**Hand-over note: wave soldering machine for small boards**

The customer hand-fits leaded parts on a bench and solders with irons. They need a compact wave soldering machine at the end of that bench. Other small assemblers have asked for the same, so plan for 120 machines a year, at a middle price.

**Work**
- Boards 60 to 180 mm wide, 150 to 250 mm long and 1.6 mm thick, with parts to 50 mm above and leads to 4 mm below.
- 200 boards an hour, one operator, several changes of width a day.
- Some boards also carry glued chip parts underneath. Dry joints and bridges are today's complaint.
- Tin-lead solder at 250 °C, not more than 200 kg of it. Flux in isopropanol. The underside must reach 100 °C before it meets solder.
- The board's angle to the solder must be adjustable from 4 to 6°.
- The operator wants to watch the soldering.

**Fits to**
- The bench hands boards over at 750 mm above the floor, and can be shimmed 20 mm either way.
- Two extraction hoses of 200 mm bore hang overhead, each drawing 500 m³/h.
- Shop air at 0.5 MPa, G1/4.
- Three-phase 400 V, 10 kW at most.

**Place**
- Closed, within 2.6 m long, 1.4 m deep and 1.9 m high over everything.
- At most 600 kg without solder. The line is rearranged now and then, so it must roll when drained and stand firm when working.

**Safety and upkeep**
- With everything shut, nobody may reach hot or moving parts (ISO 13857).
- Flux vapour must not catch fire.
- One person cleans the bath and what moves the solder, without a hoist and with no more than 150 N of hand force.

**Maker**
A sheet-metal and machine shop. It can't carry injection moulds or large press tools at this volume, and fitters assemble with hand tools.

# The design

## What the boards and the bath ask for

At 1.1 m/min and one board every 300 mm, which leaves 50 mm between the longest boards, the machine passes 1100 × 60 / 300 = 220 boards an hour. That speed sets the lengths. The boards travel from left to right past a flux spray, a preheater and the solder, inside a body of 1800 × 1200 × 1560 mm.

The heavy load is the bath: 170 kg of solder. With pot, casing and pumps I take 2.5 kN to be lifted. The hot load is 3.6 kW of radiant tubes at about 500 °C, close to alcohol vapour.

## Choices that fix the layout

| Question | Chosen | Alternative | Why it loses |
|---|---|---|---|
| Carrying boards | Sprung fingers on two chains, one rail movable | A frame for each board | At 200 an hour a frame must be emptied and carried back every 18 s, and reset for each width |
| Where the conveyor tilts | Pivots near the entry | Pivots at the body's mid-length | One degree would move the infeed tip 1395 × tan 1° = 24 mm; the bench allows 20 |
| Setting the width | One crank, two coupled screws | A crank on each screw | One turn out skews the rail 4 mm; the hooks reach only 3 mm under the board |
| Solder contact | Turbulent wave, then smooth wave | One smooth wave | It flows past the shadow behind glued chips; a turbulent one alone leaves bridges |
| Cleaning the bath | The pot rolls out to the rear | A fixed pot | A wave head is 224 mm long, and the rails are at most 202 mm apart, so it can't be lifted straight out |
| Preheater | Tubes under a glass-ceramic pane | Open tubes | Flux would drip on metal at 500 °C; isopropanol lights at about 400 °C |

## Holding a board from bench to exit

Boards land on two edge chains. Their 28-tooth wheels of 6.35 pitch and the finger chains' 14-tooth wheels of 12.7 pitch both advance 177.8 mm a turn, so the hand-over runs in step.

Each finger is 1 mm titanium, which solder doesn't wet, with two V hooks. There are 100 on each chain. A brass bar behind the loaded fingers stops them swinging away.

A jammed board must not wreck the drive. Three springs of 250 N press two friction linings of 13.25 mm mean radius: 2 × 0.45 × 750 × 0.01325 = 9 N m, where the clutch slips. A mitre box takes 10 N m, so a coefficient over 0.5 would overload it: the slip must be measured and the springs set before release.

The aluminium rails hang from two stations 1444 mm apart. Heated by 60 K they grow 23e-6 × 60 × 1444 = 2 mm, so each is fixed at the exit and slides at the entry.

## Slope and solder height belong together

A jack under the exit end gives 2.9 to 7.1°. One degree moves the board over the main wave by (1405 − 25) × tan 1° = 24 mm, so the pot must follow. Four Tr20x4 screws, joined by a chain, move it 50 mm down and 46 mm up.

Their lead angle is atan(4 / (π × 18)) = 4.0°. That is below the friction angle of 5.7° at a coefficient of 0.1, so the pot stays where it is set. Raising 2.5 kN takes 2500 × 4 / (2π × 0.41) = 3.9 N m, or 49 N at the 80 mm rim, before chain and bearing friction.

Two gap screws meet before a wave head can touch a finger.

## Getting the pot out

The pot is lowered, then a screw rolls it 500 mm to the rear, away from the person at the front handwheel. The wave heads move from y 388–612 to y 888–1112, behind the rear beam at 865. The pot's middle is then 25 mm beyond the last wheels on the tracks, so the front wheels hold it down under the upper flanges. This needs nearly a metre free behind the machine, as the rear door is 864 mm wide and has to swing open first.

Three heating plates lie outside the trough and draw out by a rear hatch with the pot full. The pump motors hang behind the casing and drive by belt at 1350 × 56 / 80 = 945 rpm.

## Keeping vapour from heat

A hood over the spray leads through a washable filter to one hose. Its partition and a shield below the boards separate spray from preheater. A paddle switch in the duct closes above 3 m/s; 500 m³/h in a 197.6 mm bore gives 4.5 m/s. Without that flow, neither the flux pump nor the spray needle's air valve gets current.

## Pieces and how they are made

| Family | Material | Process and what it asks |
|---|---|---|
| Sills, posts, rails, bearers | S235 tube | Sawn and welded; square ends |
| Skin, doors, hood | DC01, 1.5 and 1.2 mm | Laser cut, folded or rolled; one thickness a piece |
| Window pane | Acrylic, 5 mm | Laser cut, formed hot to a single curve |
| Beams, chain rails, line-shaft cover | 6063-T6 | Own extrusions, sawn and drilled in jigs; constant section |
| Hangers, heads, infeed arms | 6061-T6 | Milled |
| Wear strips | Brass C360 | Drawn section, sawn, ends ground |
| Fingers, 200 a machine | Titanium grade 2 | Stamped: 24,000 a year pay for a small die |
| Conveyor and lift shafts, lead screws | C45 | Turned |
| Lead nuts | Bronze CuSn12 | Turned |
| Pot, ducts, wave heads | 316L | Laser cut, folded, welded |
| Preheater, tray, shield | 304 | Laser cut and folded |
| Pot insulation | Ceramic fibre board | Cut, 25 mm thick |

**Bought:** chains, sprockets, mitre boxes, motors, inverters, bearings, heaters, glass-ceramic pane, air cylinder, spray valve, controllers, switchgear, gas springs, feet and castors.

## Order of assembly

1. Weld frame, pot stand, electric box and skin; coat; fit feet and castors.
2. Fit fluxer and slope jack.
3. Build the conveyor with infeed, shield, preheater and fan on a bench. With the mitre boxes in front and the motor plate behind it is about 695 mm wide, so it just passes in by the 710 mm exit opening. Pin it at the entry, rest it on the jack, then add motor and crank, which would not pass.
4. Roll the finished solder station in from the rear.
5. Fit hood and filter, then electrics, valves, tanks and controls.
6. Hang window, doors and panels.

## Check against the brief

| Target | Verdict |
|---|---|
| Widths 60–180 mm | Met: 50–200; from 60 to 180 takes 120 / 4 = 30 turns of the crank |
| Lengths 150–250 mm | To be tested at the hand-over |
| Parts 50 above | Met: 67 mm at the lowest place, the sensor's bracket |
| Leads 4 below | Met: 6.7 mm at the weir in its top setting at 5°, over 5 mm at 4° |
| 200 boards an hour | Met: 220 at 1.1 m/min, even with the longest boards; the drive reaches 2 |
| Dry joints and bridges | To be tested |
| Underside at 100 °C | To be tested at 1.1 m/min, on which the 220 boards depend |
| Solder at 250 °C, at most 200 kg | Charge met: 170 kg; temperature control to be tested |
| Slope 4–6° | Met: 2.9–7.1° |
| Watching the soldering | Met: 1300 mm window over both waves |
| Hand-over 750 ± 20 mm | Met: 742–760 from 6 to 4° |
| Hoses, air, supply | Met: two 200 mm collars, G1/4, 400 V |
| 10 kW | Met: 4.5 pot + 3.6 preheater + 0.7 drives and controls = 8.8 kW |
| Size when closed | **Missed** with both ends closed: this layout then needs 533 (entry tunnel) + 1525 + 850 = 2908 mm of length. As it stands, 2326 × 1246 × 1725 mm |
| 600 kg | About 500 kg estimated; to be weighed |
| Rolls, then stands firm | Standing met: the four castors are 12 mm off the floor once the feet are down. Rolling not shown: on an uneven floor two castors at opposite corners can carry nearly all of the estimated 500 kg, about 250 kg each, and they are rated for 180. The load on each must be weighed with one castor clear of the floor, and stronger ones fitted if it exceeds 180 kg |
| ISO 13857 | **Missed**: an arm can reach the pot by the exit opening until an outfeed or tunnel closes it, and the fingers that turn 25 mm behind it. At the entry, fingers and infeed chains turn in the open, and an arm can also reach the moving spray nozzle 317 mm inside and the hot pane at 500 mm. Fixed tunnels must close both ends, and fixed covers the fingers and infeed chains where they turn. An opening for 50 mm parts needs 850 mm to the pot or the nozzle, but 2.6 m leaves 2600 − 533 (entry tunnel, 850 − 317) − 1525 (pot's far edge) = 542 mm, so the layout must be worked out anew and may cost preheater length; a shorter infeed saves nothing |
| No fire | To be tested: the pane is estimated at 300 °C, and the hose must still draw its 500 m³/h once tunnels narrow both openings. Vapour from the preheater leaves by the second hose, which has no flow switch: it needs one that stops flux and preheater, and the vapour must be worked out against isopropanol's lower explosive limit of 2% |
| One person, 150 N | To be tested: 49 N plus friction; the pump deck with its ducts, lifted out by hand, must be weighed |
| Middle price | Not costed |
| No moulds or large press tools | Met: only small dies, for the fingers and the drawn or extruded sections |

## Trade-offs I accept

- After a change of width the operator must also set the spray's sweep to the new width by hand.
- If the pot is raised too far, or the conveyor lowered onto it, the gap screws protect the fingers but the pot carries the conveyor off its jack. The pot goes down before the slope is reduced. Rolled out while it carries the conveyor, it would let that drop; raised while out and rolled back, it would ram the rear beam. So a latch must block rolling either way unless the pot is fully down.
- The pump bearings sit above the bath at an estimated 100 °C, still to be measured.
- 316L suits this tin-lead bath; a lead-free one would need another material.

## Open ends, a pot that rolls too soon and an unwatched hose

The model that follows still has both open ends, the bare fingers and infeed chains, a pot that rolls out at any height, and no flow switch for the second hose. Each of the four holds up its release.

design.py (build123d, millimetres) builds the pieces and their assembly, and ends with product, the parts list, where each made piece names the folder of its shop programs. Its other words: bodies: what moves as one, the first standing still; joins: how the copies of a body hold; joints: a tree, each at 0 in the pose drawn; stops: copies that meet at the end of a range; loops: pins that close a linkage; couples: gears, screws, belts and cables; followers: pushed along until they touch; order: each copy with the way it comes from, and how far; show: about six seconds of the product at work; window: a spring in windows of both bodies; carries: the load of its use; yearly: how many are made in a year; spec: the ratings, loads, sizes and flows of such a product; drives: what moves each axis; tools: tool points with their payload; harnesses: wires and cables with their ends, holds and runs, cut to length. Part 1 of 13:

FILE: design.py
"""Compact dual-wave soldering machine for boards 50 to 200 wide.

x runs with the boards from the left end, y from the front face to the rear, z up from the floor.
The conveyor has axes of its own: u up the slope, y across, w above the board's underside.
"""

import functools
import math

from build123d import *


# ---- Sizes: standard fasteners and bearings ----
PITCH = {3: 0.5, 4: 0.7, 5: 0.8, 6: 1, 8: 1.25, 10: 1.5, 12: 1.75, 16: 2}
CLEARANCE = {3: 3.4, 4: 4.5, 5: 5.5, 6: 6.6, 8: 9, 10: 11}
SCREW_HEADS = {  # across, high, key
    "ISO4762": {3: (5.5, 3, 2.5), 4: (7, 4, 3), 5: (8.5, 5, 4), 6: (10, 6, 5), 8: (13, 8, 6)},
    "ISO7380": {4: (7.6, 2.2, 2.5), 5: (9.5, 2.75, 3), 6: (10.5, 3.3, 4)},
    "ISO4017": {5: (8, 3.5, 0), 6: (10, 4, 0), 8: (13, 5.3, 0)},
}
NUTS = {4: (7, 3.2), 5: (8, 4.7), 6: (10, 5.2), 8: (13, 6.8), 12: (18, 10.8), 16: (24, 14.8)}  # across flats, high
CLINCH_NUTS = {3: (6.3, 4.2), 4: (7.9, 5.4), 5: (8.7, 6.4)}  # body, shank
BEARINGS = {"6202": (15, 35, 11, 21.4), "6204": (20, 47, 14, 28.6)}  # bore, outside, width, over the inner ring
SLIP, SEAT, PRESS = 0.02, 0.01, 0.04  # a shaft under its hub's bore, a shaft over its bearing's, a bush over its hole
DOWEL, DOWEL_HOLE = (6, 24), 5.98  # ISO 2338 m6, and the reamed hole that it is driven into
FLAT, UNDERCUT, LEAD_IN = (8, 1), (1.5, 0.3), 0.5  # under a set screw and at a shoulder: long, deep

# ---- Sizes: cabinet ----
LENGTH, DEPTH, HEIGHT = 1800, 1200, 1560
UNDERSIDE, PLINTH, WAIST = 120, 200, 850  # above the floor
FRONT_R, FRONT_Z = 1200, 930  # the upper front curves back on this radius from this height
REAR_BEVEL, ROOF_BEND = (40, 60), 4  # the roof's rear edge: deep, high; the inside radius of its folds
LEFT_HOUSING, RIGHT_HOUSING = 300, 200
BAY = (LEFT_HOUSING, LENGTH - RIGHT_HOUSING)  # the window's opening
SKIN, WELD_GAP = 1.5, 0.2
TUBE, TUBE_WALL, THICK_WALL, HINGE_WALL = 40, 2, 3, 5  # the last takes the hinges' screws
SILL_H, SILL_WALL = PLINTH - UNDERSIDE, 2.5
MULLION = 60
FRAME_L = LENGTH - 2 * SKIN
FRAME_X = (SKIN + TUBE / 2, LENGTH / 2, LENGTH - SKIN - TUBE / 2)  # the three cross frames
FRONT_POST_Y, REAR_POST_Y, TOP_RAIL_Y = 42, DEPTH - 40, 239  # middles of the tubes
BEARER_Z = HEIGHT - SKIN - TUBE / 2
REAR_RAIL_Z = BEARER_Z - TUBE
ROOF_Y = 180.2  # the roof's front edge, behind the housings' fronts
PORT_Y, PORT_R = (195, 905), 25  # the openings for the boards
ENTRY_PORT_Z, EXIT_PORT_Z = (682, 992), (800, 1245)
DECK_Z = 600
CORNER_PLATE = (260, 110, 12)
FOOT_IN, FOOT_D, FOOT_CONE_H, FOOT_H = 62, 94, 46, 160
CASTOR_IN = (210, 95)
CASTOR_TURNS = (100, 40, 90, 90)
COLLAR_D, COLLAR_H, COLLAR_X = 200, 52, (315, 1325)  # for exhaust hose of 200 bore
LEDGE_W, LEDGE_STRIP_T = 20, 2
PANEL_W, PANEL_Z, PANEL_D = 897, (PLINTH + 4, 833), 20
PANEL_H = PANEL_Z[1] - PANEL_Z[0]
PULL_PITCH, PULL_Z, PULL_CUT, PULL_RIM = 600, 726, (110, 30), (118, 38)
HOOK_PITCH, HOOK_T, HOOK_RISE, HOOK_PLAY, PANEL_PIN_D = 700, 6, 3, 0.8, 6
PANEL_MAGNET, MAGNET_PITCH, MAGNET_Z = (16, 20), 780, 822
DOOR_W, DOOR_H, DOOR_D, DOOR_GAP = 864, 1270, 18, 2  # rear doors
DOOR_Z = PLINTH + 4 + DOOR_H / 2
DOOR_HINGE_PITCH, DOOR_HINGE = 900, (80, 25, 2, 6, 3)  # long, leaf, thick, pin, knuckles
DOOR_LOCK_X = 85  # from the machine's end
KEEPER_T = DEPTH - DOOR_D - REAR_POST_Y - TUBE / 2
DOOR_VENT = (70, 6, 90, 16, 5, 6, 460)  # slot long, wide; pitches; counts
# Window
WINDOW_W, WINDOW_X = BAY[1] - BAY[0] - 8, sum(BAY) / 2
WINDOW_RAIL_T, PANE_T, REAR_LIP = 2, 5, 17
LOWER_RAIL_Z, UPPER_RAIL_Z, PANE_Z = (WAIST + 3, 915), 1500, (897, 1530)
RIB_W, RIB_D, RIB_WALL, RIB_PITCH, RIB_TOP = 30, 20, 1.5, 1120, 1550
RIB_IN = (WINDOW_RAIL_T + PANE_T, WINDOW_RAIL_T + PANE_T + RIB_D)  # behind the front's face
RIB_FOOT = LOWER_RAIL_Z[0] + 2 * WINDOW_RAIL_T
HANDLE_L, HANDLE_W, HANDLE_H, HANDLE_HOLES, HANDLE_PITCH, HANDLE_Z = 156, 24, 36, 132, 870, 885
WINDOW_HINGE, WINDOW_HINGE_Y = (1260, 25, 1.2, 3, 21), 215
HINGE_SCREWS, HINGE_SCREW_PITCH, HINGE_SCREW_OFF = 7, 200, 17
HINGE_SLOT = (9, CLEARANCE[5])  # along the hinge, across it
WINDOW_OPENS = 90
STRUT_IN = 32  # the gas springs, from the cheeks
LUG_T, LUG_W, LUG_NOSE = 6, 40, 14
STRUT_TOP, STRUT_FOOT = (185, 1405), (119, 1117)  # (y, z), just past centre when shut
STRUT_ROD, STRUT_TUBE, STRUT_BODY, STRUT_EYE, STRUT_PIN = 8, 18, 260, (16, 9.6), 8
BOSS, BOSS_THREAD = (70, 4, 14, STRUT_IN - 5), (6, 14)  # flange, its thickness, shank, length
STRUT_SHUT = math.dist(STRUT_TOP, STRUT_FOOT)
# Recesses for the controls: middle in x, width, lower and upper edge
LEFT_RECESS, RIGHT_RECESS, RECESS_D = (LEFT_HOUSING / 2, 220, 1060, 1386), (LENGTH - RIGHT_HOUSING / 2, 116, 1265, 1386), 12
RECESS_RIM = 14

# ---- Sizes: controls and fittings on the skin ----
STOP_X, STOP_Z, STOP_HOLE, STOP_LABEL = (84, RIGHT_RECESS[0]), 1496, 22.3, (60, 0.45)  # hole to IEC 60947-5-1
PLATE_T, PLATE_GAP, PLATE_SCREW_IN = 2, 2, 10
# On the control plate, from its middle
BUTTON, BUTTON_HOLE, BUTTON_FIRST, BUTTON_PITCH, BUTTON_ROWS = (26, 20), 16.2, (-76, 125), (44, 29), (2, 2, 4, 3)
KNOB_AT, KNOB_D = (56, 29), 28
CONTROLLER_AT, CONTROLLER_CUT = ((-50, -12), (-50, -89)), (45, 45)  # cut-outs to IEC 61554
TIMER_AT, TIMER = (49, 118), (48, 48, 45, 45, 60)  # front, cut-out, depth
METER_AT, METER = (50, -55), (96, 48, 92, 45, 70)
KEYPAD_AT, KEYPAD = ((-22, -5), (22, -5)), (40, 74, 36, 70, 18)
BEZEL_H = 5
BUTTON_TABS, INSTRUMENT_CLAMPS, RJ45 = ("P KEY M", 4), ("P M A B", 7.5), (11.9, 6.9, 14)  # in their backs
BEACON_AT, BEACON_D, BEACON_Z, BEACON_HOLES = (1700, 1090), 96, (70, 165), 66
BEACON_FOOT = (80, 10)
BEACON_CLAMPS = 8  # its terminals, above its foot
AIR_UNIT_AT, AIR_UNIT_OUT = (180, 248), 40  # (y, z), and its axis from the end sheet

# ---- Sizes: conveyor, in u, y and w; v runs from a chain rail's middle toward the board ----
SLOPE, SLOPE_RANGE, BOARD_Z = 5, (2.9, 7.1), 794  # the board's underside at x = 0
BOARD_Y, BOARD_W, BOARD_RANGE = 400, 130, (50, 200)  # the fixed edge; the width as set
BOARD_L, BOARD_T, BOARD_U = 180, 1.6, 240  # a board coming to the fluxer
RAIL_OFF = 40  # from a rail's middle to the board's edge
RAIL_Y = (BOARD_Y - RAIL_OFF, BOARD_Y + BOARD_W + RAIL_OFF)
SIDES = tuple(zip(RAIL_Y, (1, -1)))  # each rail's y, and its way to the board
BEAM_W, BEAM_H, BEAM_LOW, BEAM_U, BEAM_Y, BEAM_CAP_T = 40, 80, 32, (-45, 1710), (255, 845), 3
BEAM_FLOOR, BEAM_ROOF, BEAM_WALLS, BEAM_STEP = 12, 8, (6, 12), 38  # the side walls are thicker above the step, where they take screws and bushes
BEAM_OUT, BEAM_IN = (BEAM_Y[0] - BEAM_W / 2, BEAM_Y[1] + BEAM_W / 2), (BEAM_Y[0] + BEAM_W / 2, BEAM_Y[1] - BEAM_W / 2)
BEAM_TOP, BEAM_SEAT = BEAM_LOW + BEAM_H, BEAM_LOW + BEAM_FLOOR
HEADROOM, AXIS_W, BAR_W = 80, 90, 96  # free over the board's underside; width screws and line shaft; guide bars
HEAD_WAYS = {"Pivot block screw": 11, "Yoke screw": 14}  # through the upper wall, so that the heads bear on the floor
SHAFT_COVER_U, SHAFT_COVER_W, SHAFT_COVER_T = (336, 1570), (46, 118), 3  # before the front beam, over its line shaft
SHAFT_COVER_RIBS, SHAFT_COVER_GROOVE = (3, 3.5, 9.5, 3), (92, 8, 4)  # thick, proud, pitch, count; its middle, wide, deep
SHAFT_COVER_GAP, SHAFT_COVER_LIP, SHAFT_COVER_FOOT, SHAFT_COVER_SCREWS = 5.5, 12, 22, (3, 520)  # to the mitre box; under it; on the beam
# Chains to ISO 606: pitch, roller, between the plates, over the plates, plate height
CHAIN_08B, CHAIN_06B, CHAIN_04C = (12.7, 8.51, 7.75, 14.3, 11.8), (9.525, 6.35, 5.72, 10.7, 8.2), (6.35, 3.3, 3.18, 6.5, 5.8)
FINGER_TEETH, FINGER_LINKS, CHAIN_W, CHAIN_PIN = 14, 300, 43, 4.45
ENTRY_U = -85
EXIT_U = ENTRY_U + (FINGER_LINKS - FINGER_TEETH) / 2 * CHAIN_08B[0]
CHAIN_V = CHAIN_08B[0] / 2 / math.sin(math.pi / FINGER_TEETH)
FINGER_T, FINGER_W, FINGER_TIP, FINGER_GAP, FINGER_EVERY = 1, 24, 15, 5, 3  # two hooks with a gap between them, at every third pitch; wider ones would swing into the board at the sprockets
FINGER_FLANKS, FINGER_FOOT, FINGER_LIP = (30, 60), 3, 1.5  # a hook's V, below and above the board's plane
FINGER_KNEE, FINGER_FREE = 17, 2.5  # w of the bend below the back bar
FINGER_TAIL, FINGER_SLOT = 5.5, 4.8  # its flange behind the pins, and the slots that take them
FINGER_CLIP, CLIP_GAP, PIN_HEAD = (22, 11, 0.4), 1.1, (6, 1)  # the chain's leaf springs: long, wide, thick; under the link plate
CLIP_TONGUE, CLIP_SLIT, CLIP_PIP = (5, -3.5, 7), 0.8, (2.7, 0.4, 5)  # wide, root and tip from the pins
SPROCKET_W = CHAIN_W + 0.3  # the teeth carry the chain level with the wear strips
RAIL_U, RAIL_HALF, RAIL_LOW, RAIL_TOP = (ENTRY_U + 40, 1691), 39, 22, 62  # section
STRIP_H, STRIP_NOSE, STRIP_ROOT, STRIP_FLARE, STRIP_HOOK = 7.5, 1.9, 2, 1, 2.5  # brass wear strips in dovetails, which flare below and hook above
STRIP_PLAY, STRIP_ROOM = 0.05, 0.5  # the chain's weight seats a strip low and back
STRIP_RAMP, STRIP_DROP, ROLLER_PLAY = 20, 3, 0.35  # their ends lead the chain in from the side and from below
STRIP_LOW = CHAIN_W + CHAIN_08B[2] / 2 - STRIP_H - STRIP_FLARE
WEB_V, SKIRT_V = [CHAIN_V + i * (CHAIN_08B[1] / 2 + ROLLER_PLAY + STRIP_NOSE) for i in (-1, 1)]
STRIP_SEATS = ((WEB_V - STRIP_ROOT, 1), (SKIRT_V + STRIP_ROOT, -1))  # the back of each strip, and its way to the chain
RAIL_UNDER, SKIRT_LOW, RAIL_HOLLOW = RAIL_TOP - 8, 36.4, (14, 29, 46)  # half wide, floor, roof
T_NECK, T_HEAD, TONGUE = (10.3, 3), (18.4, 5.3), (10.1, 2)  # the T-slot in the rail's top, and what is guided in it: wide, deep
RAIL_END_T, RAIL_END_SCREW = 2, (15.5, 54)  # v, w
SLIDER_HEAD, SLIDER_PLAY = (18, 5), 0.1
BACK_BAR, BACK_BAR_U, BACK_PLAY, BACK_SCREWS, UNDER_V = (25, 3), (40, RAIL_U[1]), 0.1, (4, 500), 18  # wide, thick; count, pitch
BACK_BAR_V, BACK_MITRE = RAIL_OFF - 2 * FINGER_T - BACK_PLAY, 60
BACK_RAMP = BACK_BAR[0] * math.tan(math.radians(BACK_MITRE))
HEAD_T, ENTRY_HEAD_HOLES, EXIT_HEAD_HOLES = 10, (-22, 14), (1652, 1678)
ENTRY_HEAD_END, ENTRY_TONGUE_U = 24, -60
TAKE_UP, TAKE_UP_SLOT, TAKE_UP_Y = (-16, 2), 8, -12  # the entry head's travel, which is more than a pair of links takes
MITRE, MITRE_HOLES, MITRE_STUB, SHAFT_D = 44, 34, 36, 12  # the shafts are hexagon bar of SHAFT_D with round ends
DRIVE_W = RAIL_TOP + HEAD_T + MITRE / 2
STATION_U, BAR_OFF = (108, 1552), 22  # a guide bar lies BAR_OFF uphill of each, a width screw as far downhill
GUIDE_D, GUIDE_BUSH, WIDTH_SCREW_D, WIDTH_NUT_D, WIDTH_NUT_L, LEAD = 20, (25, 25), 16, 25, 40, 4  # Tr16x4
THREAD_DEPTH, THREAD_RELIEF = 2.25, 2 * LEAD  # ISO 2904
SLEEVE_D, WIDTH_COUPLING, WIDTH_PIN = 22, (1, 63), 50  # from the front beam's outer face
GREASE_WAY = 3
HANGER = (106, 70, 53, 90)  # long, wide, high, between its screws
SHAFT_BUSH = (18, 24, 3)  # outside, flange, flange thick
COLLARS = {12: (22, 12), 15: (25, 12)}  # DIN 705
HANGER_DOWEL_W = (RAIL_TOP - 7.5, RAIL_TOP + HEAD_T - DOWEL[1])  # their lower ends, in the slider and in the rail
CRANK_U, CRANK_R, CRANK_T, CRANK_HANDLE = -135, 68, 8, (22, 72)
CRANK_BLOCK_L, CRANK_BLOCK_SCREWS, CRANK_SPIGOT, CRANK_SOCKET, CRANK_PIN = 25, 30, 14, 40, 62  # the last two from the arm's outer face
LINE_Y = BEAM_OUT[0] - MITRE / 2
PIVOT_U, PIVOT_W, PIVOT_BLOCK, PIVOT_POST_W, PIVOT_POST_T = 25, 10, (50, 40), 30, 15
YOKE_U, YOKE_W = 1690, -70  # the top of its cross tube
GUARD_SCREW_OFF = 18  # the drive guard's screws, downhill of the yoke's
APRON_U, APRON_SLOT, APRON_SCREWS = EXIT_U + 70, (5, -9, HEADROOM), 480  # it stands 25 off the fingers
SHOE_W, SHOE_R, BAND_W = 28, 35, (37.5, 57.5)  # under and round each driven sprocket
GEAR_MOTOR = (90, 62, 135, 18, 73.6, 15, 38)  # square, gearhead, motor, shaft off centre, bolts apart, shaft, shaft long
GEAR_MOTOR_GLAND = (-58, -60, -117)  # its mouth
ENCODER = (38, 30)  # on the motor's tail
MOTOR_PLATE_T, MOTOR_PLATE_HOLES, COUPLING = 10, (1605, 1650), (30, 48)
# The slip clutch: three springs of 250 N press two linings, which give way at 9 N m when a board jams. All
CLUTCH, CLUTCH_LINING, CLUTCH_HUB, CLUTCH_SPRING = (48, 8, 39), (32, 2), (20, 30), (10, 4.2, 0.5, 4, 2.4)  # flange, thick, screws on; the spring's discs, their count and fitted height
CLUTCH_T, HEXAGON_PLAY = 5, 0.1
MOTOR_Y = BEAM_OUT[1] + MOTOR_PLATE_T
COUPLING_Y = MOTOR_Y - GEAR_MOTOR[6] - COUPLING[1] / 2 - 1
FAN_U, FAN_PLATE_T, FAN_GUARD_T = 1608, 4, 1.6
# Infeed
INFEED_TIP, INFEED_ROOT, ARM_T, ARM_TOP = -495, -128, 12, 0.4
ARM_V = MITRE / 2 + ARM_T / 2
INFEED_CHAIN_V, INFEED_DRIVE_W, INFEED_TEETH, IDLER_TEETH = 42, -42, 28, 13
IDLER_W = -CHAIN_04C[4] / 2 - CHAIN_04C[0] / 2 / math.sin(math.pi / IDLER_TEETH)
IDLERS = ((-124, IDLER_W), (INFEED_TIP + 17, IDLER_W), (-99, -98))  # the first as near the fingers as the sprocket lets it
INFEED_ECCENTRIC, ECCENTRIC_HEAD = (14, 10, 2, 6), (5, 5)  # journal, its length, throw, screw
REST_PIN = (-270, -81)
GUIDE_SCREW_U, LEDGE_U, LEDGE_SCREW_U, INFEED_PLAY = (-465, -340, -215), (-444, -146), (-405, -185), 0.4
POST_U, POST_LOW, ARM_SCREWS = (RAIL_U[0], RAIL_U[0] + 50), -64, ((-32, -22), (-32, -50), (-8, -50))
BRUSH_U, BRUSH_L, SENSOR_U, SENSOR_UP, SENSOR_SCREW_V, SENSOR_BRACKET_T = 250, 70, 30, 30, (15, 27), 3
BRUSH_BOX_V, BRUSH_BOX_W = (20, 26, 56, 68), (-24, -7, RAIL_TOP, RAIL_TOP + 10)  # hook, lip, back inside and outside
BRUSH_TROUGH, BRUSH_SLOT = (30, 52, -16, 24, 20), (61, 2, 18)  # from and to v, floor, its length, end radius
BRUSH_PLAY, BRUSH_STOCK, BACK_BRUSH_SCREWS = 0.2, (54, 8, 16), 36  # long, thick, high
BRISTLES, BACK_BRISTLES = 16, 19  # free lengths: 2 and 3 more than the room that the fingers leave them

# ---- Sizes: slope jack, lead nuts and handwheels, all ----
JACK_D, JOURNAL_D, JOURNAL_BUSH_D = 20, 15, 21  # Tr20x4
LEAD_NUT, LEAD_NUT_HOLES = (56, 8, 32, 30), 44  # flange, its thickness, body, length
HANDWHEEL_D, HANDWHEEL_HUB, HANDWHEEL_HANDLE = 160, (32, 24), (0, 72, 50)  # its rim is tapped for a handle
HANDWHEEL_PIN, SPROCKET_PIN, PULLEY_PIN, COLLAR_PLAY = 8, 14, -14, 0.5  # along each hub; over a lift screw's collar
JACK_TRAVEL, JACK_PLATE_T = 60, 12  # either way from a slope of 5 degrees
END_WASHER, END_THREAD, JACK_SHANK, SCREW_SHOULDER = (30, 3), (8, 18), 30, (24, 3)

FLUX_X, FLUX_Y, FLUX_STROKE = 330, BOARD_Y + BOARD_RANGE[1] / 2, BOARD_RANGE[1]
TRAY, TRAY_X, TRAY_PLAY, TRAY_SEAT_H, THIN = (156, 440, 32), 379, 1, 12, 1.2  # beside the cylinder and under the nozzle's arm
CYLINDER_COVER, COVER_L, COVER_FOOT, COVER_SCREWS = ((205, 72), (310, 56)), 310, 22, 240  # (x, height) of its ridge and its eave
CYLINDER_OFF, CYLINDER, CYLINDER_CAP, SLIDE_L, SLIDE_TOP = -55, 30, 22, 70, 42
NOZZLE_D, NOZZLE_H, NOZZLE_PLATE_T = 26, 74, 4
HOOD_X, HOOD_Y, HOOD_TOP, HOOD_R, HOOD_W = (185, 670), (290, 810), 1060, 60, 115  # HOOD_W: its rim above the board
DUCT_FLANGE = (244, 4, 226)  # outside, thick, screws on
MIST_FILTER, FILTER_PLAY, FILTER_GRIP = (220, 25, 10), 0.5, (80, 25)  # square, deep, frame; wide, out
FILTER_Y = (-MIST_FILTER[0] / 2, HOOD_Y[1] - DEPTH / 2)  # from the duct: its frame reaches to the hood's rear side
PARTITION_X = 480
SHIELD_U, SHIELD_W, SHIELD_SIDE = 488, (-66, -7, 96), 8  # the wall under the partition: its foot, its sill and its top; beside the returning fingers
SHIELD_TAB, SHIELD_DRIP = 24, (420, -48, -108)  # under each beam; its drip plate: wide, and its edge from the wall and the board
FLOW_SWITCH_Z, FLOW_SOCKET, G12_PORT = 1460, (28, 15, 25), (20.955, 14, 27, 1.814)  # across, long, spigot; thread, long, across flats, pitch
FLOW_SWITCH, FLOW_PADDLE = (24, 45), (16, 1, 130)  # its head: across, long; wide, thick, reach
SWEEP_X, SWEEP_Y, SWEEP_T = (CYLINDER_COVER[0][0] + 0.5, FLUX_X + CYLINDER_OFF - CYLINDER / 2 - 0.5), (-300, 70), 4  # the rear reed switch's slide; y is from that switch
SWEEP_STUD_AT, SWEEP_STUD, THUMB_NUT = (240, 315), (6, 16, 7.5, 0.8), (12, 24, 15, 5)  # thread, long, flange, its thickness; DIN 466: collar, rim, high, rim high
REED_RISER_AT, SWEEP_SLOTS, SWEEP_TICKS, TICK = (228, FLUX_Y), (8, 20), (10, 8, 14), 0.3  # slots for the stud and for the cables' riser; pitch, short, long; wide and deep

# ---- Sizes: preheater, all ----
PREHEAT_U, PREHEAT, PREHEAT_W = 810, (620, 280, 100), -118
FIBRE_T = 25
REFLECTOR = (520, 240, PREHEAT[2] - THIN - FIBRE_T)
TUBES, TUBE_PITCH, HEAT_TUBE_D, HEAT_TUBE_Z = 6, 36, 12, 36
TUBE_SEATS = (17, -REFLECTOR[0] - 23)  # of the terminals, along a tube
STRAP, STRAP_PITCH, STRAP_BOLTS = (40, 4), 380, 144
REFLECTOR_PILLAR, REFLECTOR_SLOT = (7, FIBRE_T, 4, 6), (7, CLEARANCE[4])  # across flats, long, thread, its length; the reflector grows by 1.6 when hot
PREHEAT_GLASS, SCREEN_LAP = (PREHEAT[0] + 1, PREHEAT[1] + 1, 4), 15

# ---- Sizes: solder station, all ----
POT_X, POT_Y, RIM_Z = 1340, 675, 870
POT_W, POT_L, POT_H, POT_T = 280, 630, 145, 3  # inside
DRAIN_AT, DRAIN, DRAIN_THREAD = (115, 16), (22, 105, 12.5), (16, 14, 24, 1.5)  # from the middle and the floor; across flats, long, bore
DRAIN_SEAT, DRAIN_SPINDLE, DRAIN_STEM, DRAIN_TURNS = (7, 4), (14, 18, 17, 1.5), 9, (3, 13)  # bore, place; thread, long, across flats, pitch; open, and off its thread
SPOUT, SPOUT_AT = (12, 1.5, 45), 76  # tube, wall, long; along the pipe
SOLDER_KG = 170  # 21 litres of tin-lead, to 15 under the rim
HEATER_T, CASING_T, RIM_BAR = 15, 2, (35, 10)
POT_OUT = (POT_W + 2 * POT_T, POT_L + 2 * POT_T)
CASING_W, CASING_L = POT_OUT[0] + 2 * (HEATER_T + FIBRE_T + CASING_T), POT_OUT[1] + 2 * (FIBRE_T + CASING_T)
CASING_H = POT_H + HEATER_T + FIBRE_T + CASING_T
CASING_Z = RIM_Z - POT_T - CASING_H
LINING_Z, LINING_H = CASING_Z + CASING_T + FIBRE_T, POT_H + HEATER_T - RIM_BAR[1]
SIDE_LINING_L = POT_OUT[1] + 20  # on past the hatch's lining
FLOOR_STRIP = 120.5  # the floor's lining goes in past the rim bars in three strips
HEATER_PLAY, HATCH, HATCH_SCREWS = 1, (360, 166), 342  # behind and beside each plate in its pocket; the hatch over the pockets: wide, high
HEATER_STRAP, HEATER_STRAP_PITCH, HEATER_SCREW_L, HEATER_SCREW_WAY = (160, 50, 4), 320, 35, 18  # two straps to a plate: long, wide, thick; the screws' holes in the lining
RIM_BAR_X = CASING_W / 2 - CASING_T - RIM_BAR[0] / 2
POT_SCREW_Y, POT_SLOT = -25, (CLEARANCE[6], 11)  # the pump deck's screws fix the pot's rear end, and its front end grows by 2 when hot
WAVE_PITCH, WAVE_Y, WAVE_W = 130, FLUX_Y, 210  # the chip wave, then the main wave
DUCT_W, DUCT_H, DUCT_T, DUCT_Z, NOZZLE_TOP, BAFFLE_Z = 80, 40, 2, 745, 880, 830
BAFFLE_HOLES, CHIP_HOLES = (6, 12, 6, 16), (4, 8, 3, 25)  # size, pitch, counts
BAFFLE_PLAY, BAFFLE_EAR, BAFFLE_EYE = (1, 1.5), 6, 10  # at its sides and its ends; high; for a hook
HEAD_Z, HEAD_PLAY, CHEEK_T = 860, 1, 4  # a head has this play all round its nozzle
HEAD_HALF, HEAD_IN = WAVE_W / 2 + DUCT_T + HEAD_PLAY, DUCT_W / 2 + HEAD_PLAY
HEAD_FLARE, CHEEK_BEVEL, HEAD_SCREW_AT = (2.5, 9), (1.5, 20), (25, NOZZLE_TOP - 7)  # its lead-ins: out, high; deep, angle; its screws, beside the duct's stay
HEAD_SCREW, HEAD_SCREW_DOG = (6, 12, 8, 5), (4, 3)  # DIN 561: thread, long, key, head; its dog point: across, long
CHIP_TOP, LIP_TOP, TRAY_TOP = 35, 46.5, 49.5  # above HEAD_Z: each is 8 or more under the board
CHIP_HALF, THROAT, THROAT_LOW, CHEEK_UNDER = 17, 16, 36, 7.5  # the main wave wells up through a narrow throat; its cheeks lie under the returning fingers
WEIR_X, WEIR_Z, WEIR_SCREW_Z, WEIR_SCREWS, WEIR_SET = 66, (30, 54), 38, 140, 2  # from the main wave's middle and HEAD_Z; it is set this far up or down
CHUTE, CHUTE_L = ((0, -20), (0, 0), (30, 28), (30, 42)), 260  # from the pot's inner edge: out, up
PUMP_Y, IMPELLER_D, IMPELLER_VANES, PUMP_HOLE, INLET_D = 930, 66, 8, 68, 40
IMPELLER_DISC, IMPELLER_BORE, VANE, PUMP_SHAFT_D = 5, 12, (17, 4, 30), 20
PUMP_DECK_T, PUMP_DECK_Y, DUCT_POST = 10, 850, (16, 22, -62)  # across, and its place from the pump's axis
HOUSING = (96, 8, 48, 118, 82)  # flange, its thickness, barrel, height, screws on
NECK, NECK_WINDOW, FINS = (42, 54, 36), (20, 31), (72, 2, 6, 4)  # across, top, bore; across, height; across, thick, pitch, count at each end of the barrel
PUMP_BEARING_Z, BEARING_FLOAT = (56, 102), 0.5  # above the deck
CIRCLIP, CIRCLIP_GROOVE = (37, 1.5, 30.2), 1.6  # DIN 472 for 35: groove, thick, inside
CIRCLIP_Z = (PUMP_BEARING_Z[1] - CIRCLIP_GROOVE, PUMP_BEARING_Z[1] + BEARINGS["6202"][2])
PULLEYS, BELT_CENTRES, BELT_Z, BELT = (80, 56), 183.8, 1020, (10, 6, 2.5)  # section Z: wide, high, above its pitch line
GROOVE_ANGLE = 34  # ISO 4183, for pulleys up to 80; the belt has this angle all round
MOTOR_Z, BRACKET_T, BRACKET_W = BELT_Z - 16, 5, 110
BRACKET_FOOT, BRACKET_SCREW, BELT_SET = (52, 117), (42, 72), (-15, 12)  # from the pump's axis; it slides in to fit the belt, out to tension it
BELT_GUARD, BELT_GUARD_Y, GUARD_PILLAR, GUARD_PILLAR_Y = (230, 276, 31), 1022, (10, 160, 6, 10), (915, 1000)  # a pillar: across flats, long, thread, its length
GUARD_VENT = (70, 4, 20, 11)  # slot long, wide; pitch; count over each belt
# Lift and roll-out
TABLE, TABLE_T, CARRIAGE_T = (500, CASING_L + 16), 8, 12
TABLE_Z = CASING_Z - TABLE_T
LIFT_RANGE, LIFT_SCREWS, LIFT_WHEEL_Y, LIFT_TEETH = (-50, 46), (436, 500), 310, 15
# Two stop screws meet before a wave head can touch a finger: one under the fixed rail lands on the pot's front rim, one on the pump deck
# meets the rear beam. The conveyor only lies on its jack, so from there on the pot carries it, whichever handwheel is turned.
GAP_X, GAP_Y, GAP_SCREW_L, STOP_GAP, GAP_TAB = 1380, (RAIL_Y[0] - 10, BEAM_Y[1] - 3), (80, 70), 1, 24
LIFT_SPROCKET_L, THRUST = 25, (28, 9)  # with the screw's shoulder; bearing 51102
LIFT_IDLER, LIFT_ECCENTRIC = (52, 264), (20, 14.5, 3.5, 8)  # two idlers wrap the chain half round the handwheel's sprocket
EYE_BOLT, EYE_BOLTS = 10, (456, 360)  # for lifting the pot
LIFT_Z = TABLE_Z - LEAD_NUT[3] + LIFT_RANGE[0]  # where the screws' threads start
CARRIAGE_Z = LIFT_Z - LIFT_SPROCKET_L - THRUST[1] - CARRIAGE_T
TRACK, TRACK_OFF, TRACK_Y = (60, 30, 6), 195, (290, 1170)  # channel, and its back from the pot's middle
TRACK_GAP, WHEEL_PLAY = 3, 0.8  # under the carriage, which sags by 1 with the pot full; beside each wheel
TRACK_Z = CARRIAGE_Z - TRACK_GAP - TRACK[0]
WHEEL_Y, WHEEL_LUG_OFF, WHEEL_LUG_T = (360, 650, 800), 150, 12  # rolled out, the rear pair is off the tracks and the front pair bears under their upper flanges
CARRIAGE_WINDOWS = ((-260, -90), (40, 215))
WHEEL_Z = TRACK_Z + TRACK[2] + BEARINGS["6204"][1] / 2
STAND_X, STAND_Y = (POT_X - 215, POT_X + 135), (320, 1105)
ROLL_OUT, ROLL_Z, ROLL_BRACKET_T = 500, 393, 6  # the wave heads come out behind the conveyor
ROLL_BEARING_Y = STAND_Y[0] - 8  # the handwheel is at the front, so the pot rolls away from whoever turns it
ROLL_SEAT_Y = ROLL_BEARING_Y + CARRIAGE_T + 0.1
ROLL_NUT_Y = ROLL_SEAT_Y + SCREW_SHOULDER[1] + LEAD_NUT[3]  # the nut stops on the screw's shoulder, so the handwheel can't bend the bracket

# ---- Sizes: electric box, valves and tanks, all ----
LOWER_BAY = (PLINTH + SKIN, DECK_Z)  # the box and the valve panel stand between floor and deck
BOX_X, BOX_Y, BOX_W, BOX_D, BOX_FLANGE = 480, 85, 720, 180, 25
BOX_H = LOWER_BAY[1] - LOWER_BAY[0]
BOX_VENT = (50, 4, 60, 10, 2, 6, 135)  # slot long, wide; pitches; counts; from the middle
GEAR_PLATE_W, GEAR_PLATE_Y, GEAR_PLATE_T, GEAR_PLATE_RISE = 690, (-150, 185), 4, 22  # thick enough to be tapped M4; the looms leave under its lower edge
GEAR_PLATE_FOOT = (22, 60)  # wide, and the angle at which it is cranked
GEAR_PLATE_SCREWS = [(i * (GEAR_PLATE_W / 2 - 10), y) for i in (-1, 1) for y in (GEAR_PLATE_Y[0] + 25, GEAR_PLATE_Y[1] - 25)]
DIN_RAIL, DIN_RAIL_L = (35, 7.5, 27, 1), 350  # TH 35-7.5 to IEC 60715
RAIL_CATCH, RAIL_FOOT = 0.7, 5.5  # how far a device's lips reach behind the rail's flanges, and how far its foot stands back from the rail's face
RAIL_LATCH = (2, 1.5, 6)  # the lower lip's spring arm: thick, the gap behind it, and how far that reaches into the case
DIN_RAIL_AT = ((-315, 86, 20), (-35, -100, 39))  # its left end, and from there to the first device
INVERTER_AT, INVERTER_PITCH = (110, 100), 80  # conveyor, chip wave, main wave
RAIL_DEVICES = {  # wide, high, deep, height of the front, depth of the shoulders
    "Rail stop": (8, 44, 30, 20, 22), "Main breaker": (53.4, 85, 68, 45, 44), "Branch breaker": (17.8, 85, 68, 45, 44), "Contactor": (45, 85, 97, 51, 68),
    "Safety relay": (22.5, 100, 115, 80, 95), "Power supply": (55, 90, 100, 60, 85), "Heater relay": (45, 95, 97, 60, 80), "Fan relay": (6.2, 80, 86, 36, 60),
    **dict.fromkeys(("Terminal", "Neutral terminal", "Earth terminal"), (6.2, 47.7, 42, 20, 31.5)),
}
RAIL_ROWS = (  # by their tags in the circuit, from the left
    {"G1": "Power supply", "K3": "Safety relay", "K2": "Contactor", "K1": "Contactor", **dict.fromkeys(("F1", "F2", "F3", "F4"), "Branch breaker"), "Q1": "Main breaker"},
    {tag: {"X": "Terminal", "N": "Neutral terminal", "E": "Earth terminal", "V": "Heater relay", "K": "Fan relay", "S": "Rail stop"}[tag[0]]
     for tag in "X1 X2 X3 X4 X5 X6 S1 V2 S2 N2 E2 N3 E3 N1 E1 K4 S3 V1 S4 X7 X8 X9 N0 E0".split()},
)
CLAMP_ROWS = {  # side (1 above), names from the left, pitch, middle, depth
    "Main breaker": [(1, "1 3 5", 17.8, 0, 24), (-1, "2 4 6", 17.8, 0, 24)],
    "Branch breaker": [(1, "1", 0, 0, 24), (-1, "2", 0, 0, 24)],
    "Contactor": [(1, "1 3 5", 13, 0, 37), (1, "A1 A2", 26, 0, 10), (-1, "2 4 6", 13, 0, 37), (-1, "21 22", 26, 0, 10)],
    "Safety relay": [(1, "A1 13 23 S33", 5, 0, 10), (1, "S11 S21", 5, 0, 20), (-1, "A2 14 24 S34", 5, 0, 10), (-1, "S12 S22", 5, 0, 20)],
    "Power supply": [(1, "P1 P2 M1 M2", 6, 0, 20), (-1, "PE N L", 7.5, 0, 37)],
    "Heater relay": [(1, "1 3 5", 13, 0, 37), (1, "A1 A2", 6, 0, 10), (-1, "2 4 6", 13, 0, 37)],
    "Fan relay": [(1, "11", 0, 0, 37), (1, "A1", 0, 0, 8), (1, "A2", 0, 0, 16), (-1, "14", 0, 0, 24)],
    "Terminal": [(1, "1", 0, 0, 26), (-1, "2", 0, 0, 26)],
    "Earth terminal": [(1, "1", 0, 0, 26), (-1, "2", 0, 0, 26)],
    "Neutral terminal": [(1, "1", 0, 0, 26), (1, "3", 0, 0, 20), (-1, "2", 0, 0, 26)],
    "Inverter housing": [(-1, "L N PE", 8, -22, 50), (-1, "U V W E", 7.5, 19, 75), (-1, "RUN COM REF SET OUT ACOM", 5, -3, 92), (-1, "P24 PULSE PCOM", 5, 22, 108)],
}
INVERTER_SOCKET = (-15, 108)  # RJ45 in its underside: across, depth
TRUNKING = {"Upper trunking": (-315, 172.5, 385, 25), "Middle trunking": (-315, -12, 630, 40), "Link trunking": (57.5, 8, 152, 25)}  # start, long, wide
TRUNKING_H, TRUNKING_WALL, TRUNKING_SCREW, TRUNKING_SLOT = 60, 1.5, 30, (12, 20)  # slot wide, pitch
TRUNKING_LEVELS = (18, 44)  # the control wires lie under the power wires
ISOLATOR_AT, GLAND_AT, GLAND = (160, 740), (300, 740), (25, 30, 14)  # (y, z) on the exit end; thread, across flats, cable
MAINS_COVER, MAINS_COVER_AT, MAINS_COVER_T = (334, 92, 76), (230, 751), 2  # long, high, deep; its middle (y, z)
MAINS_FLANGE, MAINS_SCREWS, MAINS_NOTCH = 21, 260, (24, 9, -15)  # along its lower edge; apart; for the feeder: wide, from the cover's back and from its middle
INTERLOCK_X, INTERLOCK, INTERLOCK_HOLES, INTERLOCK_GAP = 480, (36, 26, 13), 22, 3
DOOR_SWITCH, DOOR_SWITCH_X, DOOR_SWITCH_DROP = (28, 14, 30), ((840, 990), (115, LENGTH - 115)), 22  # at the front panels and the rear doors; under their rails
PLUNGER, DOOR_SWITCH_TABS = (8, 18.5), (16, 8, 7)  # across, reach when pressed; apart both ways, long
CUT_OUT_U, CUT_OUT_HOLES = -60, 24
LAMP_AT, LAMP = (1300, 400), (600, 40, 28, 580)  # long, wide, high, between its screws
VALVE_PANEL_AT, VALVE_PANEL, VALVE_PANEL_T = (275, 1000), (330, 25), 4
VALVE_X, VALVE_Z, REGULATOR_AT, DOSING_X, DOSING_Z = (215, 385), 450, (320, 525), (380, 230), 295
DOSING_PUMP, REGULATOR = (70, 40, 58), (30, 48, 38)  # foot long, wide, between its screws
TANK, TANK_WALL, TANK_PITCH, TANK_TRAY, TANK_TRAY_AT = (145, 190, 215), 2, 160, (330, 215, 70), (640, 1000)
TANK_NECK, BARB_L, PUMP_BARB = 22, 12, (9, 30)
CAP_PORTS = ((-12, 50), (8, 42), (8, 58))  # suction lance; two returns, or vents
STRAINER, STRAINER_Z, LANCE_Z = (14, 30), 10, 28  # the strainer and the lance end this far above the tank's foot

# ---- Sizes: control board, all ----
PCB, PCB_AT, PCB_RISE = (240, 80, 1.6), (-170, -100), 8
PCB_HOLES = [(x, y) for x in (-114, 0, 114) for y in (-23, 34)]
PCB_PITCH, PCB_PLUG_IN, PCB_PLUG_Z = 3.81, 8, 5  # pluggable terminals: their pins from the edge, their wires above the underside
KEYS = ("POWER", "AUTO", "POT", "PREHEAT", "CHIP", "MAIN", "CHAIN", "SPRAY", "CLEAN", "COOL", "LIGHT")  # the eleven buttons
PCB_PLUGS = {  # middle, edge (1 above), nets from pin 1
    "J1": (-84, -1, ("+24V", "GND", *KEYS)),
    "J2": (-27, -1, ("+24V", "GND", "CLOCK", "MOLTEN", "HOT", "POT_P", "POT_N", "PRE_P", "PRE_N", "REF", "SET", "SPEED", "ACOM")),
    "J3": (21, -1, ("+24V_SAFE", "SWEEP", "+24V_SPRAY", "NEEDLE", "+24V_SPRAY", "FLUX", "+24V_SAFE", "WASH")),
    "J4": (58, -1, ("+24V", "GND", "ENTRY", "+24V", "FRONT", "+24V", "REAR")),
    "J5": (94, -1, ("+24V", "LAMP", "+24V", "BEACON", "+24V_SAFE", "+24V_SPRAY")),
    "J6": (-98, 1, ("+24V_IN", "GND")),
    "J7": (32, 1, ("SAFE", "PRE_N", "PRE_P", "POT_N", "POT_P", "+24V", "HEAT", "+24V", "FAN")),
    "J8": (82, 1, ("ACOM", "SPEED", "SET", "REF", "RUN1", "GND", "RUN2", "GND", "RUN3", "GND")),
}

# ---- Sizes: what holds and ends the wires and hoses, all ----
FLOOR_TOP, DECK_TOP, ROOF_UNDER = PLINTH + SKIN, DECK_Z + SKIN, HEIGHT - SKIN
BOX_SIDES, BOX_BACK, LOOM_Z = (BOX_X - BOX_W / 2, BOX_X + BOX_W / 2), BOX_Y + BOX_D, 220  # the looms leave the box at LOOM_Z
GROMMETS = {"Loom grommet": (25, 19, SKIN), "Cable grommet": (12, 8, SKIN), "Panel grommet": (20, 15, VALVE_PANEL_T)}  # hole, bore, sheet
TIE_MOUNT = (25, 6)  # square, high
CLIP_BORES, CLIP_W, CLIP_T, CLIP_OFF = {"Loop clip": 17, "Motor clip": 12, "Preheater clip": 15, "Heater clip": 9, "Cable clip": 7, "Probe clip": 4}, 12, 1.5, 8
CLIP_LUG = (24, -22, 45, 5)  # wide, its ends from the screw, thick
BEAM_CLIP_U, BEAM_LOOM_W = range(960, 1420, 150), 88
EARTH_STUD, RING_T = (6, 16, 14, 3), 1  # thread, long, flange, its thickness
BLOCK_STUD = (4, 12, 10, 1.5)
TERMINAL_COVER, COVER_NOTCH, COVER_PILLAR = (140, 76, 32), (14, 18), (7, 25)
HEATER_BLOCK, HEATER_BLOCK_X, HEATER_POLES, HEATER_STUDS = (20, 40, 18), -5, (10, 10), 52  # pitch and height of its four poles
HEATER_BLOCK_FOOT = TERMINAL_COVER[2] - THIN - COVER_PILLAR[1]
LEAD_WAY, LEAD_BUSH_AT, LEAD_BUSH = 10, (-50, 8), (12, 9)  # hole, bore
HOSE_D, FITTING_L, ELBOW_H, LONG_ELBOW_H, TEE_H = 6, 19, 12, 30, 9
M5_PORT, G18_PORT, G14_PORT, BULKHEAD = (5, 4, 8, 0.8), (9.728, 6, 13, 0.907), (13.157, 7, 16, 1.337), (12, 20, 14, 1)  # thread, long, across flats, pitch
HOSE_POST_AT, HOSE_POST, HOSE_POST_TAB, BULKHEAD_Z = (480, 520), (30, 110, 5), 10, (657, 677, 697)
SPRAY_PORTS, CYLINDER_PORT_Z = (14, 28, 42), 15
BRUSH_FEED, BRUSH_DRAIN = (68, 26), (41, -24)  # from the rail's middle, and above the board
REED, REED_Z, REED_BIGHTS = (24, 9, 5), 9, (30, 75)  # each cable turns back in a bight this far beyond its switch; the rear one rolls with the slide
PLATE_LOOM_X, LOOM_BEND = -10, 30
STANDS_OUT = {"ferrule": 5, "fork M3": 11, "pluggable": 10, "RJ45": 22, "M8 4": 30}  # ends and plugs, from their seats
POT_LOOP, PREHEATER_BOW, CONVEYOR_BOW, SENSOR_BOW, SPRAY_LOOP, BRUSH_BOWS = 700, 280, 480, 275, 345, ((300, 250), (310, 260))  # free lengths

# ---- Sizes: catalogue units ----
# Swivel castor, 80 mm
SWIVEL_CASTOR_PLATE_D = 80  # wheel diameter
SWIVEL_CASTOR_PLATE_W = 30  # tread width
SWIVEL_CASTOR_PLATE_H = 108  # total height, floor to plate top
SWIVEL_CASTOR_PLATE_PL = 100  # plate length
SWIVEL_CASTOR_PLATE_PW = 85  # plate width
SWIVEL_CASTOR_PLATE_PT = 3  # plate thickness
SWIVEL_CASTOR_PLATE_HX = 80  # bolt holes apart, along the plate's length
SWIVEL_CASTOR_PLATE_HY = 60  # bolt holes apart, along its width
SWIVEL_CASTOR_PLATE_HOLE = 9  # bolt hole
SWIVEL_CASTOR_PLATE_OFF = 36  # axle behind the swivel axis
SWIVEL_CASTOR_PLATE_HUB = 40  # hub length, between the fork's legs
SWIVEL_CASTOR_PLATE_AXLE = 10  # axle bolt
SWIVEL_CASTOR_PLATE_T = 2.5  # fork sheet thickness
SWIVEL_CASTOR_PLATE_RACE = 64  # diameter of the swivel bearing
SWIVEL_CASTOR_PLATE_RH = 10  # height of the swivel bearing
# Cam lock of the rear doors
CAM_LOCK_D = 19  # barrel's thread
CAM_LOCK_FLAT = 16  # barrel across its two flats
CAM_LOCK_L = 20  # barrel length under the head
CAM_LOCK_HEAD = 23  # head diameter
CAM_LOCK_HEADH = 2.5  # head height
CAM_LOCK_PLUG = 13  # plug diameter
CAM_LOCK_AF = 22  # nut across flats
CAM_LOCK_NUT = 3  # nut thickness
CAM_LOCK_DOOR = SKIN  # door thickness that the nut is drawn for
CAM_LOCK_CAM = 35  # cam length from the plug's axis
CAM_LOCK_CAMW = 16  # cam width
CAM_LOCK_CAMT = 2  # cam thickness
CAM_LOCK_OFFSET = 0  # cam's tip stands back from its root by; turned over, it stands forward
CAM_LOCK_SCREW = 8  # cam screw's head, across flats
CAM_LOCK_KEYW = 7.5  # key blade width
CAM_LOCK_KEYL = 16  # key blade length in the plug
# Emergency stop, 22 mm
EMERGENCY_STOP_D = 22  # threaded body in the hole
EMERGENCY_STOP_COLLAR = 29.5  # collar diameter
EMERGENCY_STOP_COLLAR_H = 11  # collar height
EMERGENCY_STOP_HEAD = 40  # mushroom head diameter
EMERGENCY_STOP_HEAD_H = 19  # head height
EMERGENCY_STOP_RISE = 39  # head's top above the panel, without a key
EMERGENCY_STOP_TRAVEL = 5  # travel to the latch
EMERGENCY_STOP_KEY_D = 0  # lock barrel in the head, 0 for twist release
EMERGENCY_STOP_PANEL = 2  # panel thickness that it is drawn for
EMERGENCY_STOP_MAX_PANEL = 5  # thickest panel
EMERGENCY_STOP_NUT = 29  # fixing ring diameter
EMERGENCY_STOP_NUT_H = 6  # fixing ring height
EMERGENCY_STOP_DEEP = 47  # depth behind the panel's front, without solder tabs
EMERGENCY_STOP_BLOCK_W = 10  # width of one contact block
EMERGENCY_STOP_BLOCK_L = 38  # length of the contact blocks
EMERGENCY_STOP_BLOCKS = 2  # contact blocks side by side
EMERGENCY_STOP_SCREW = 5.5  # head of a terminal screw, turned from behind (0: solder tabs)
EMERGENCY_STOP_TERM_W = 0  # solder tab's width (0: screw terminals)
EMERGENCY_STOP_TERM_T = 0  # solder tab's thickness
EMERGENCY_STOP_TERM_L = 0  # solder tab's length
# Temperature controller, 48 x 48
TEMPERATURE_CONTROLLER_W = 48  # width of the front
TEMPERATURE_CONTROLLER_H = 48  # height of the front
TEMPERATURE_CONTROLLER_FRONT = 11  # how far the front stands over the panel
TEMPERATURE_CONTROLLER_BODY_W = 44.4  # width of the body
TEMPERATURE_CONTROLLER_BODY_H = 44.4  # height of the body
TEMPERATURE_CONTROLLER_DEPTH = 84  # body behind the panel's front, without the terminals
TEMPERATURE_CONTROLLER_ROWS = 6  # screw terminals in a column, of two
TEMPERATURE_CONTROLLER_PITCH = 6.2  # terminal to terminal
# Axial fan, 120 mm
FAN_MAINS_S = 120  # side of the square frame
FAN_MAINS_T = 38  # depth of the frame
FAN_MAINS_P = 105  # pitch of the four screw holes
FAN_MAINS_HOLE = 4.3  # screw hole
FAN_MAINS_FL = 5  # thickness of each of the two flanges
FAN_MAINS_BORE = 115  # air duct's inner diameter
FAN_MAINS_HUB = 64  # rotor hub's diameter
FAN_MAINS_BLADES = 5  # blades
FAN_MAINS_ARMS = 3  # struts that hold the motor

FAN_MAINS_ARM = 5  # depth of the struts
FAN_MAINS_WIRE = 1.7  # lead's outer diameter
PHOTOELECTRIC_SENSOR_W = 10.8  # width, z
PHOTOELECTRIC_SENSOR_H = 31  # height, y
PHOTOELECTRIC_SENSOR_D = 20  # depth, x
PHOTOELECTRIC_SENSOR_HX = 14  # holes behind the front face
PHOTOELECTRIC_SENSOR_HY = 25.4  # holes apart upright
PHOTOELECTRIC_SENSOR_HOLE = 3.2  # screw hole
PHOTOELECTRIC_SENSOR_PLUG = 8  # plug's thread
# Pump motor, IEC 63 B14
IEC_MOTOR_P = 90  # flange diameter
IEC_MOTOR_LA = 10  # flange thickness
IEC_MOTOR_BOLTS = 75  # bolt circle M, four holes at 45 degrees
IEC_MOTOR_HOLE = 5  # thread of the holes in B14, clear hole in B5
IEC_MOTOR_N = 60  # spigot diameter j6
IEC_MOTOR_T = 2.5  # spigot height
IEC_MOTOR_NECK = 90  # diameter behind the flange
IEC_MOTOR_D = 11  # shaft diameter
IEC_MOTOR_E = 23  # shaft length from the flange's face
IEC_MOTOR_F = 4  # key width
IEC_MOTOR_GA = 12.5  # shaft's underside to the key's top
IEC_MOTOR_KEY = 16  # key length
IEC_MOTOR_TAP = 4  # centre thread in the shaft's end
IEC_MOTOR_AC = 122  # housing diameter over the fins
IEC_MOTOR_LB = 190  # length behind the flange's face
IEC_MOTOR_AD = 104  # axis to the top of the terminal box
IEC_MOTOR_BOX = 80  # terminal box width and length
IEC_MOTOR_GLAND = (0, 79, -140)  # mouth of the cable gland
# Frequency inverter, 0.37 kW
VFD_W = 72  # width
VFD_H = 143  # height
VFD_D = 122  # depth
VFD_HX = 60  # holes apart across; 0: one column in the middle
VFD_HY = 131.0  # holes apart upright
VFD_HOLE = 5  # screw hole
VFD_SINK = 43  # depth of the heat sink
# Isolator, 32 A
ROTARY_CAM_SWITCH_A = 64  # front plate, square
ROTARY_CAM_SWITCH_PLATE = 6  # front plate thickness
ROTARY_CAM_SWITCH_E = 48  # fixing holes apart, both ways
ROTARY_CAM_SWITCH_SCREW = 4  # fixing screw
ROTARY_CAM_SWITCH_CENTRE = 12  # panel hole for the shaft
ROTARY_CAM_SWITCH_PANEL = SKIN  # panel thickness that it is drawn for
ROTARY_CAM_SWITCH_B = 58  # switch body, square
ROTARY_CAM_SWITCH_BASE = 22  # depth of the indexing part behind the panel
ROTARY_CAM_SWITCH_STAGE = 12.8  # depth of one contact stage
ROTARY_CAM_SWITCH_STAGES = 2  # stages, two contacts each
ROTARY_CAM_SWITCH_GRIP = 44  # knob's grip length
ROTARY_CAM_SWITCH_KNOB_D = 38  # knob's disc
ROTARY_CAM_SWITCH_KNOB_H = 26  # knob height above the plate
ROTARY_CAM_SWITCH_ANGLES = [0, 60]  # knob angles of the positions, clockwise from the top
# Air valve 5/2, G1/8
SOLENOID_VALVE_D = 9.728  # that thread, major diameter
SOLENOID_VALVE_DE = 9.728  # thread of the exhausts, G1/8, major diameter
SOLENOID_VALVE_DEEP = 8  # thread depth
SOLENOID_VALVE_BODY = 60  # length of the metal body
SOLENOID_VALVE_TALL = 27  # the body, from port face to port face
SOLENOID_VALVE_W = 18  # thickness
SOLENOID_VALVE_OUTLETS = [-9.5, 9.5]  # outlets A and B along x
SOLENOID_VALVE_SUPPLY = 0  # supply P along x
SOLENOID_VALVE_EXHAUSTS = [-16, 16]  # exhausts R and S along x
SOLENOID_VALVE_PILOT = 12  # length of the pilot block by the coil
SOLENOID_VALVE_COVER = 5  # length of the block at the other end
SOLENOID_VALVE_COIL = 26  # coil, length and height
SOLENOID_VALVE_COILS = [1]  # coils: 1 at +x, -1 at -x
SOLENOID_VALVE_HOLE = 3.3  # mounting hole
SOLENOID_VALVE_HX = 8  # mounting holes, each side of the middle
SOLENOID_VALVE_HY = -9.0  # mounting holes, from the spool's axis towards the outlets; negative towards the supply
# Thermocouple K
THERMOCOUPLE_D = 3  # sheath diameter
THERMOCOUPLE_L = 100  # sheath's tip from the shoulder
THERMOCOUPLE_TD = 8  # thread, major diameter
THERMOCOUPLE_TL = 8  # thread length
THERMOCOUPLE_AF = 10  # hexagon
THERMOCOUPLE_HEAD = 0  # terminal head's diameter; 0: cable
THERMOCOUPLE_UP = 45  # height above the shoulder
# Serrated flange nut, DIN 6923
FLANGE_NUT_D = 6  # thread, major diameter
FLANGE_NUT_S = 10  # across flats
FLANGE_NUT_M = 6  # height with the flange
FLANGE_NUT_DC = 14.2  # flange diameter
FLANGE_NUT_EDGE = 1.1  # flange thickness at its edge
FLANGE_NUT_TEETH = 20  # teeth under the flange
FLANGE_NUT_TOOTH = 0.25  # depth of the teeth at the edge
# Hexagon flange bolt, DIN 6921
FLANGE_BOLT_D = 6  # thread, major diameter
FLANGE_BOLT_L = 12  # length under the flange
FLANGE_BOLT_S = 10  # across flats
FLANGE_BOLT_K = 6.6  # head height with the flange
FLANGE_BOLT_DC = 14.2  # flange diameter
FLANGE_BOLT_EDGE = 1.1  # flange thickness at its edge
# Spring pin, ISO 8752
SPRING_PIN_D = 4  # nominal diameter: that of the drilled hole
SPRING_PIN_L, LONG_PIN_L = 22, 32  # lengths
SPRING_PIN_WALL = 0.8  # wall thickness
SPRING_PIN_CHAMFER = 0.75  # length of the tapered ends
SPRING_PIN_SLOT = 0.48  # slot width, fitted
# Grease nipple, DIN 71412
GREASE_NIPPLE_D = 6  # thread, major diameter
GREASE_NIPPLE_DEEP = 5.5  # length of the thread
GREASE_NIPPLE_AF = 7  # hexagon, across flats
GREASE_NIPPLE_BODY = 3  # height of the hexagon
GREASE_NIPPLE_ANGLE = 0  # the head's lean from the thread's axis
GREASE_NIPPLE_Z = 3  # height at which the head's axis leaves the thread's
GREASE_NIPPLE_OUT = 0  # along the head's axis to its foot
GREASE_NIPPLE_HEAD = 6.5  # diameter of the head's bead, which the coupler grips
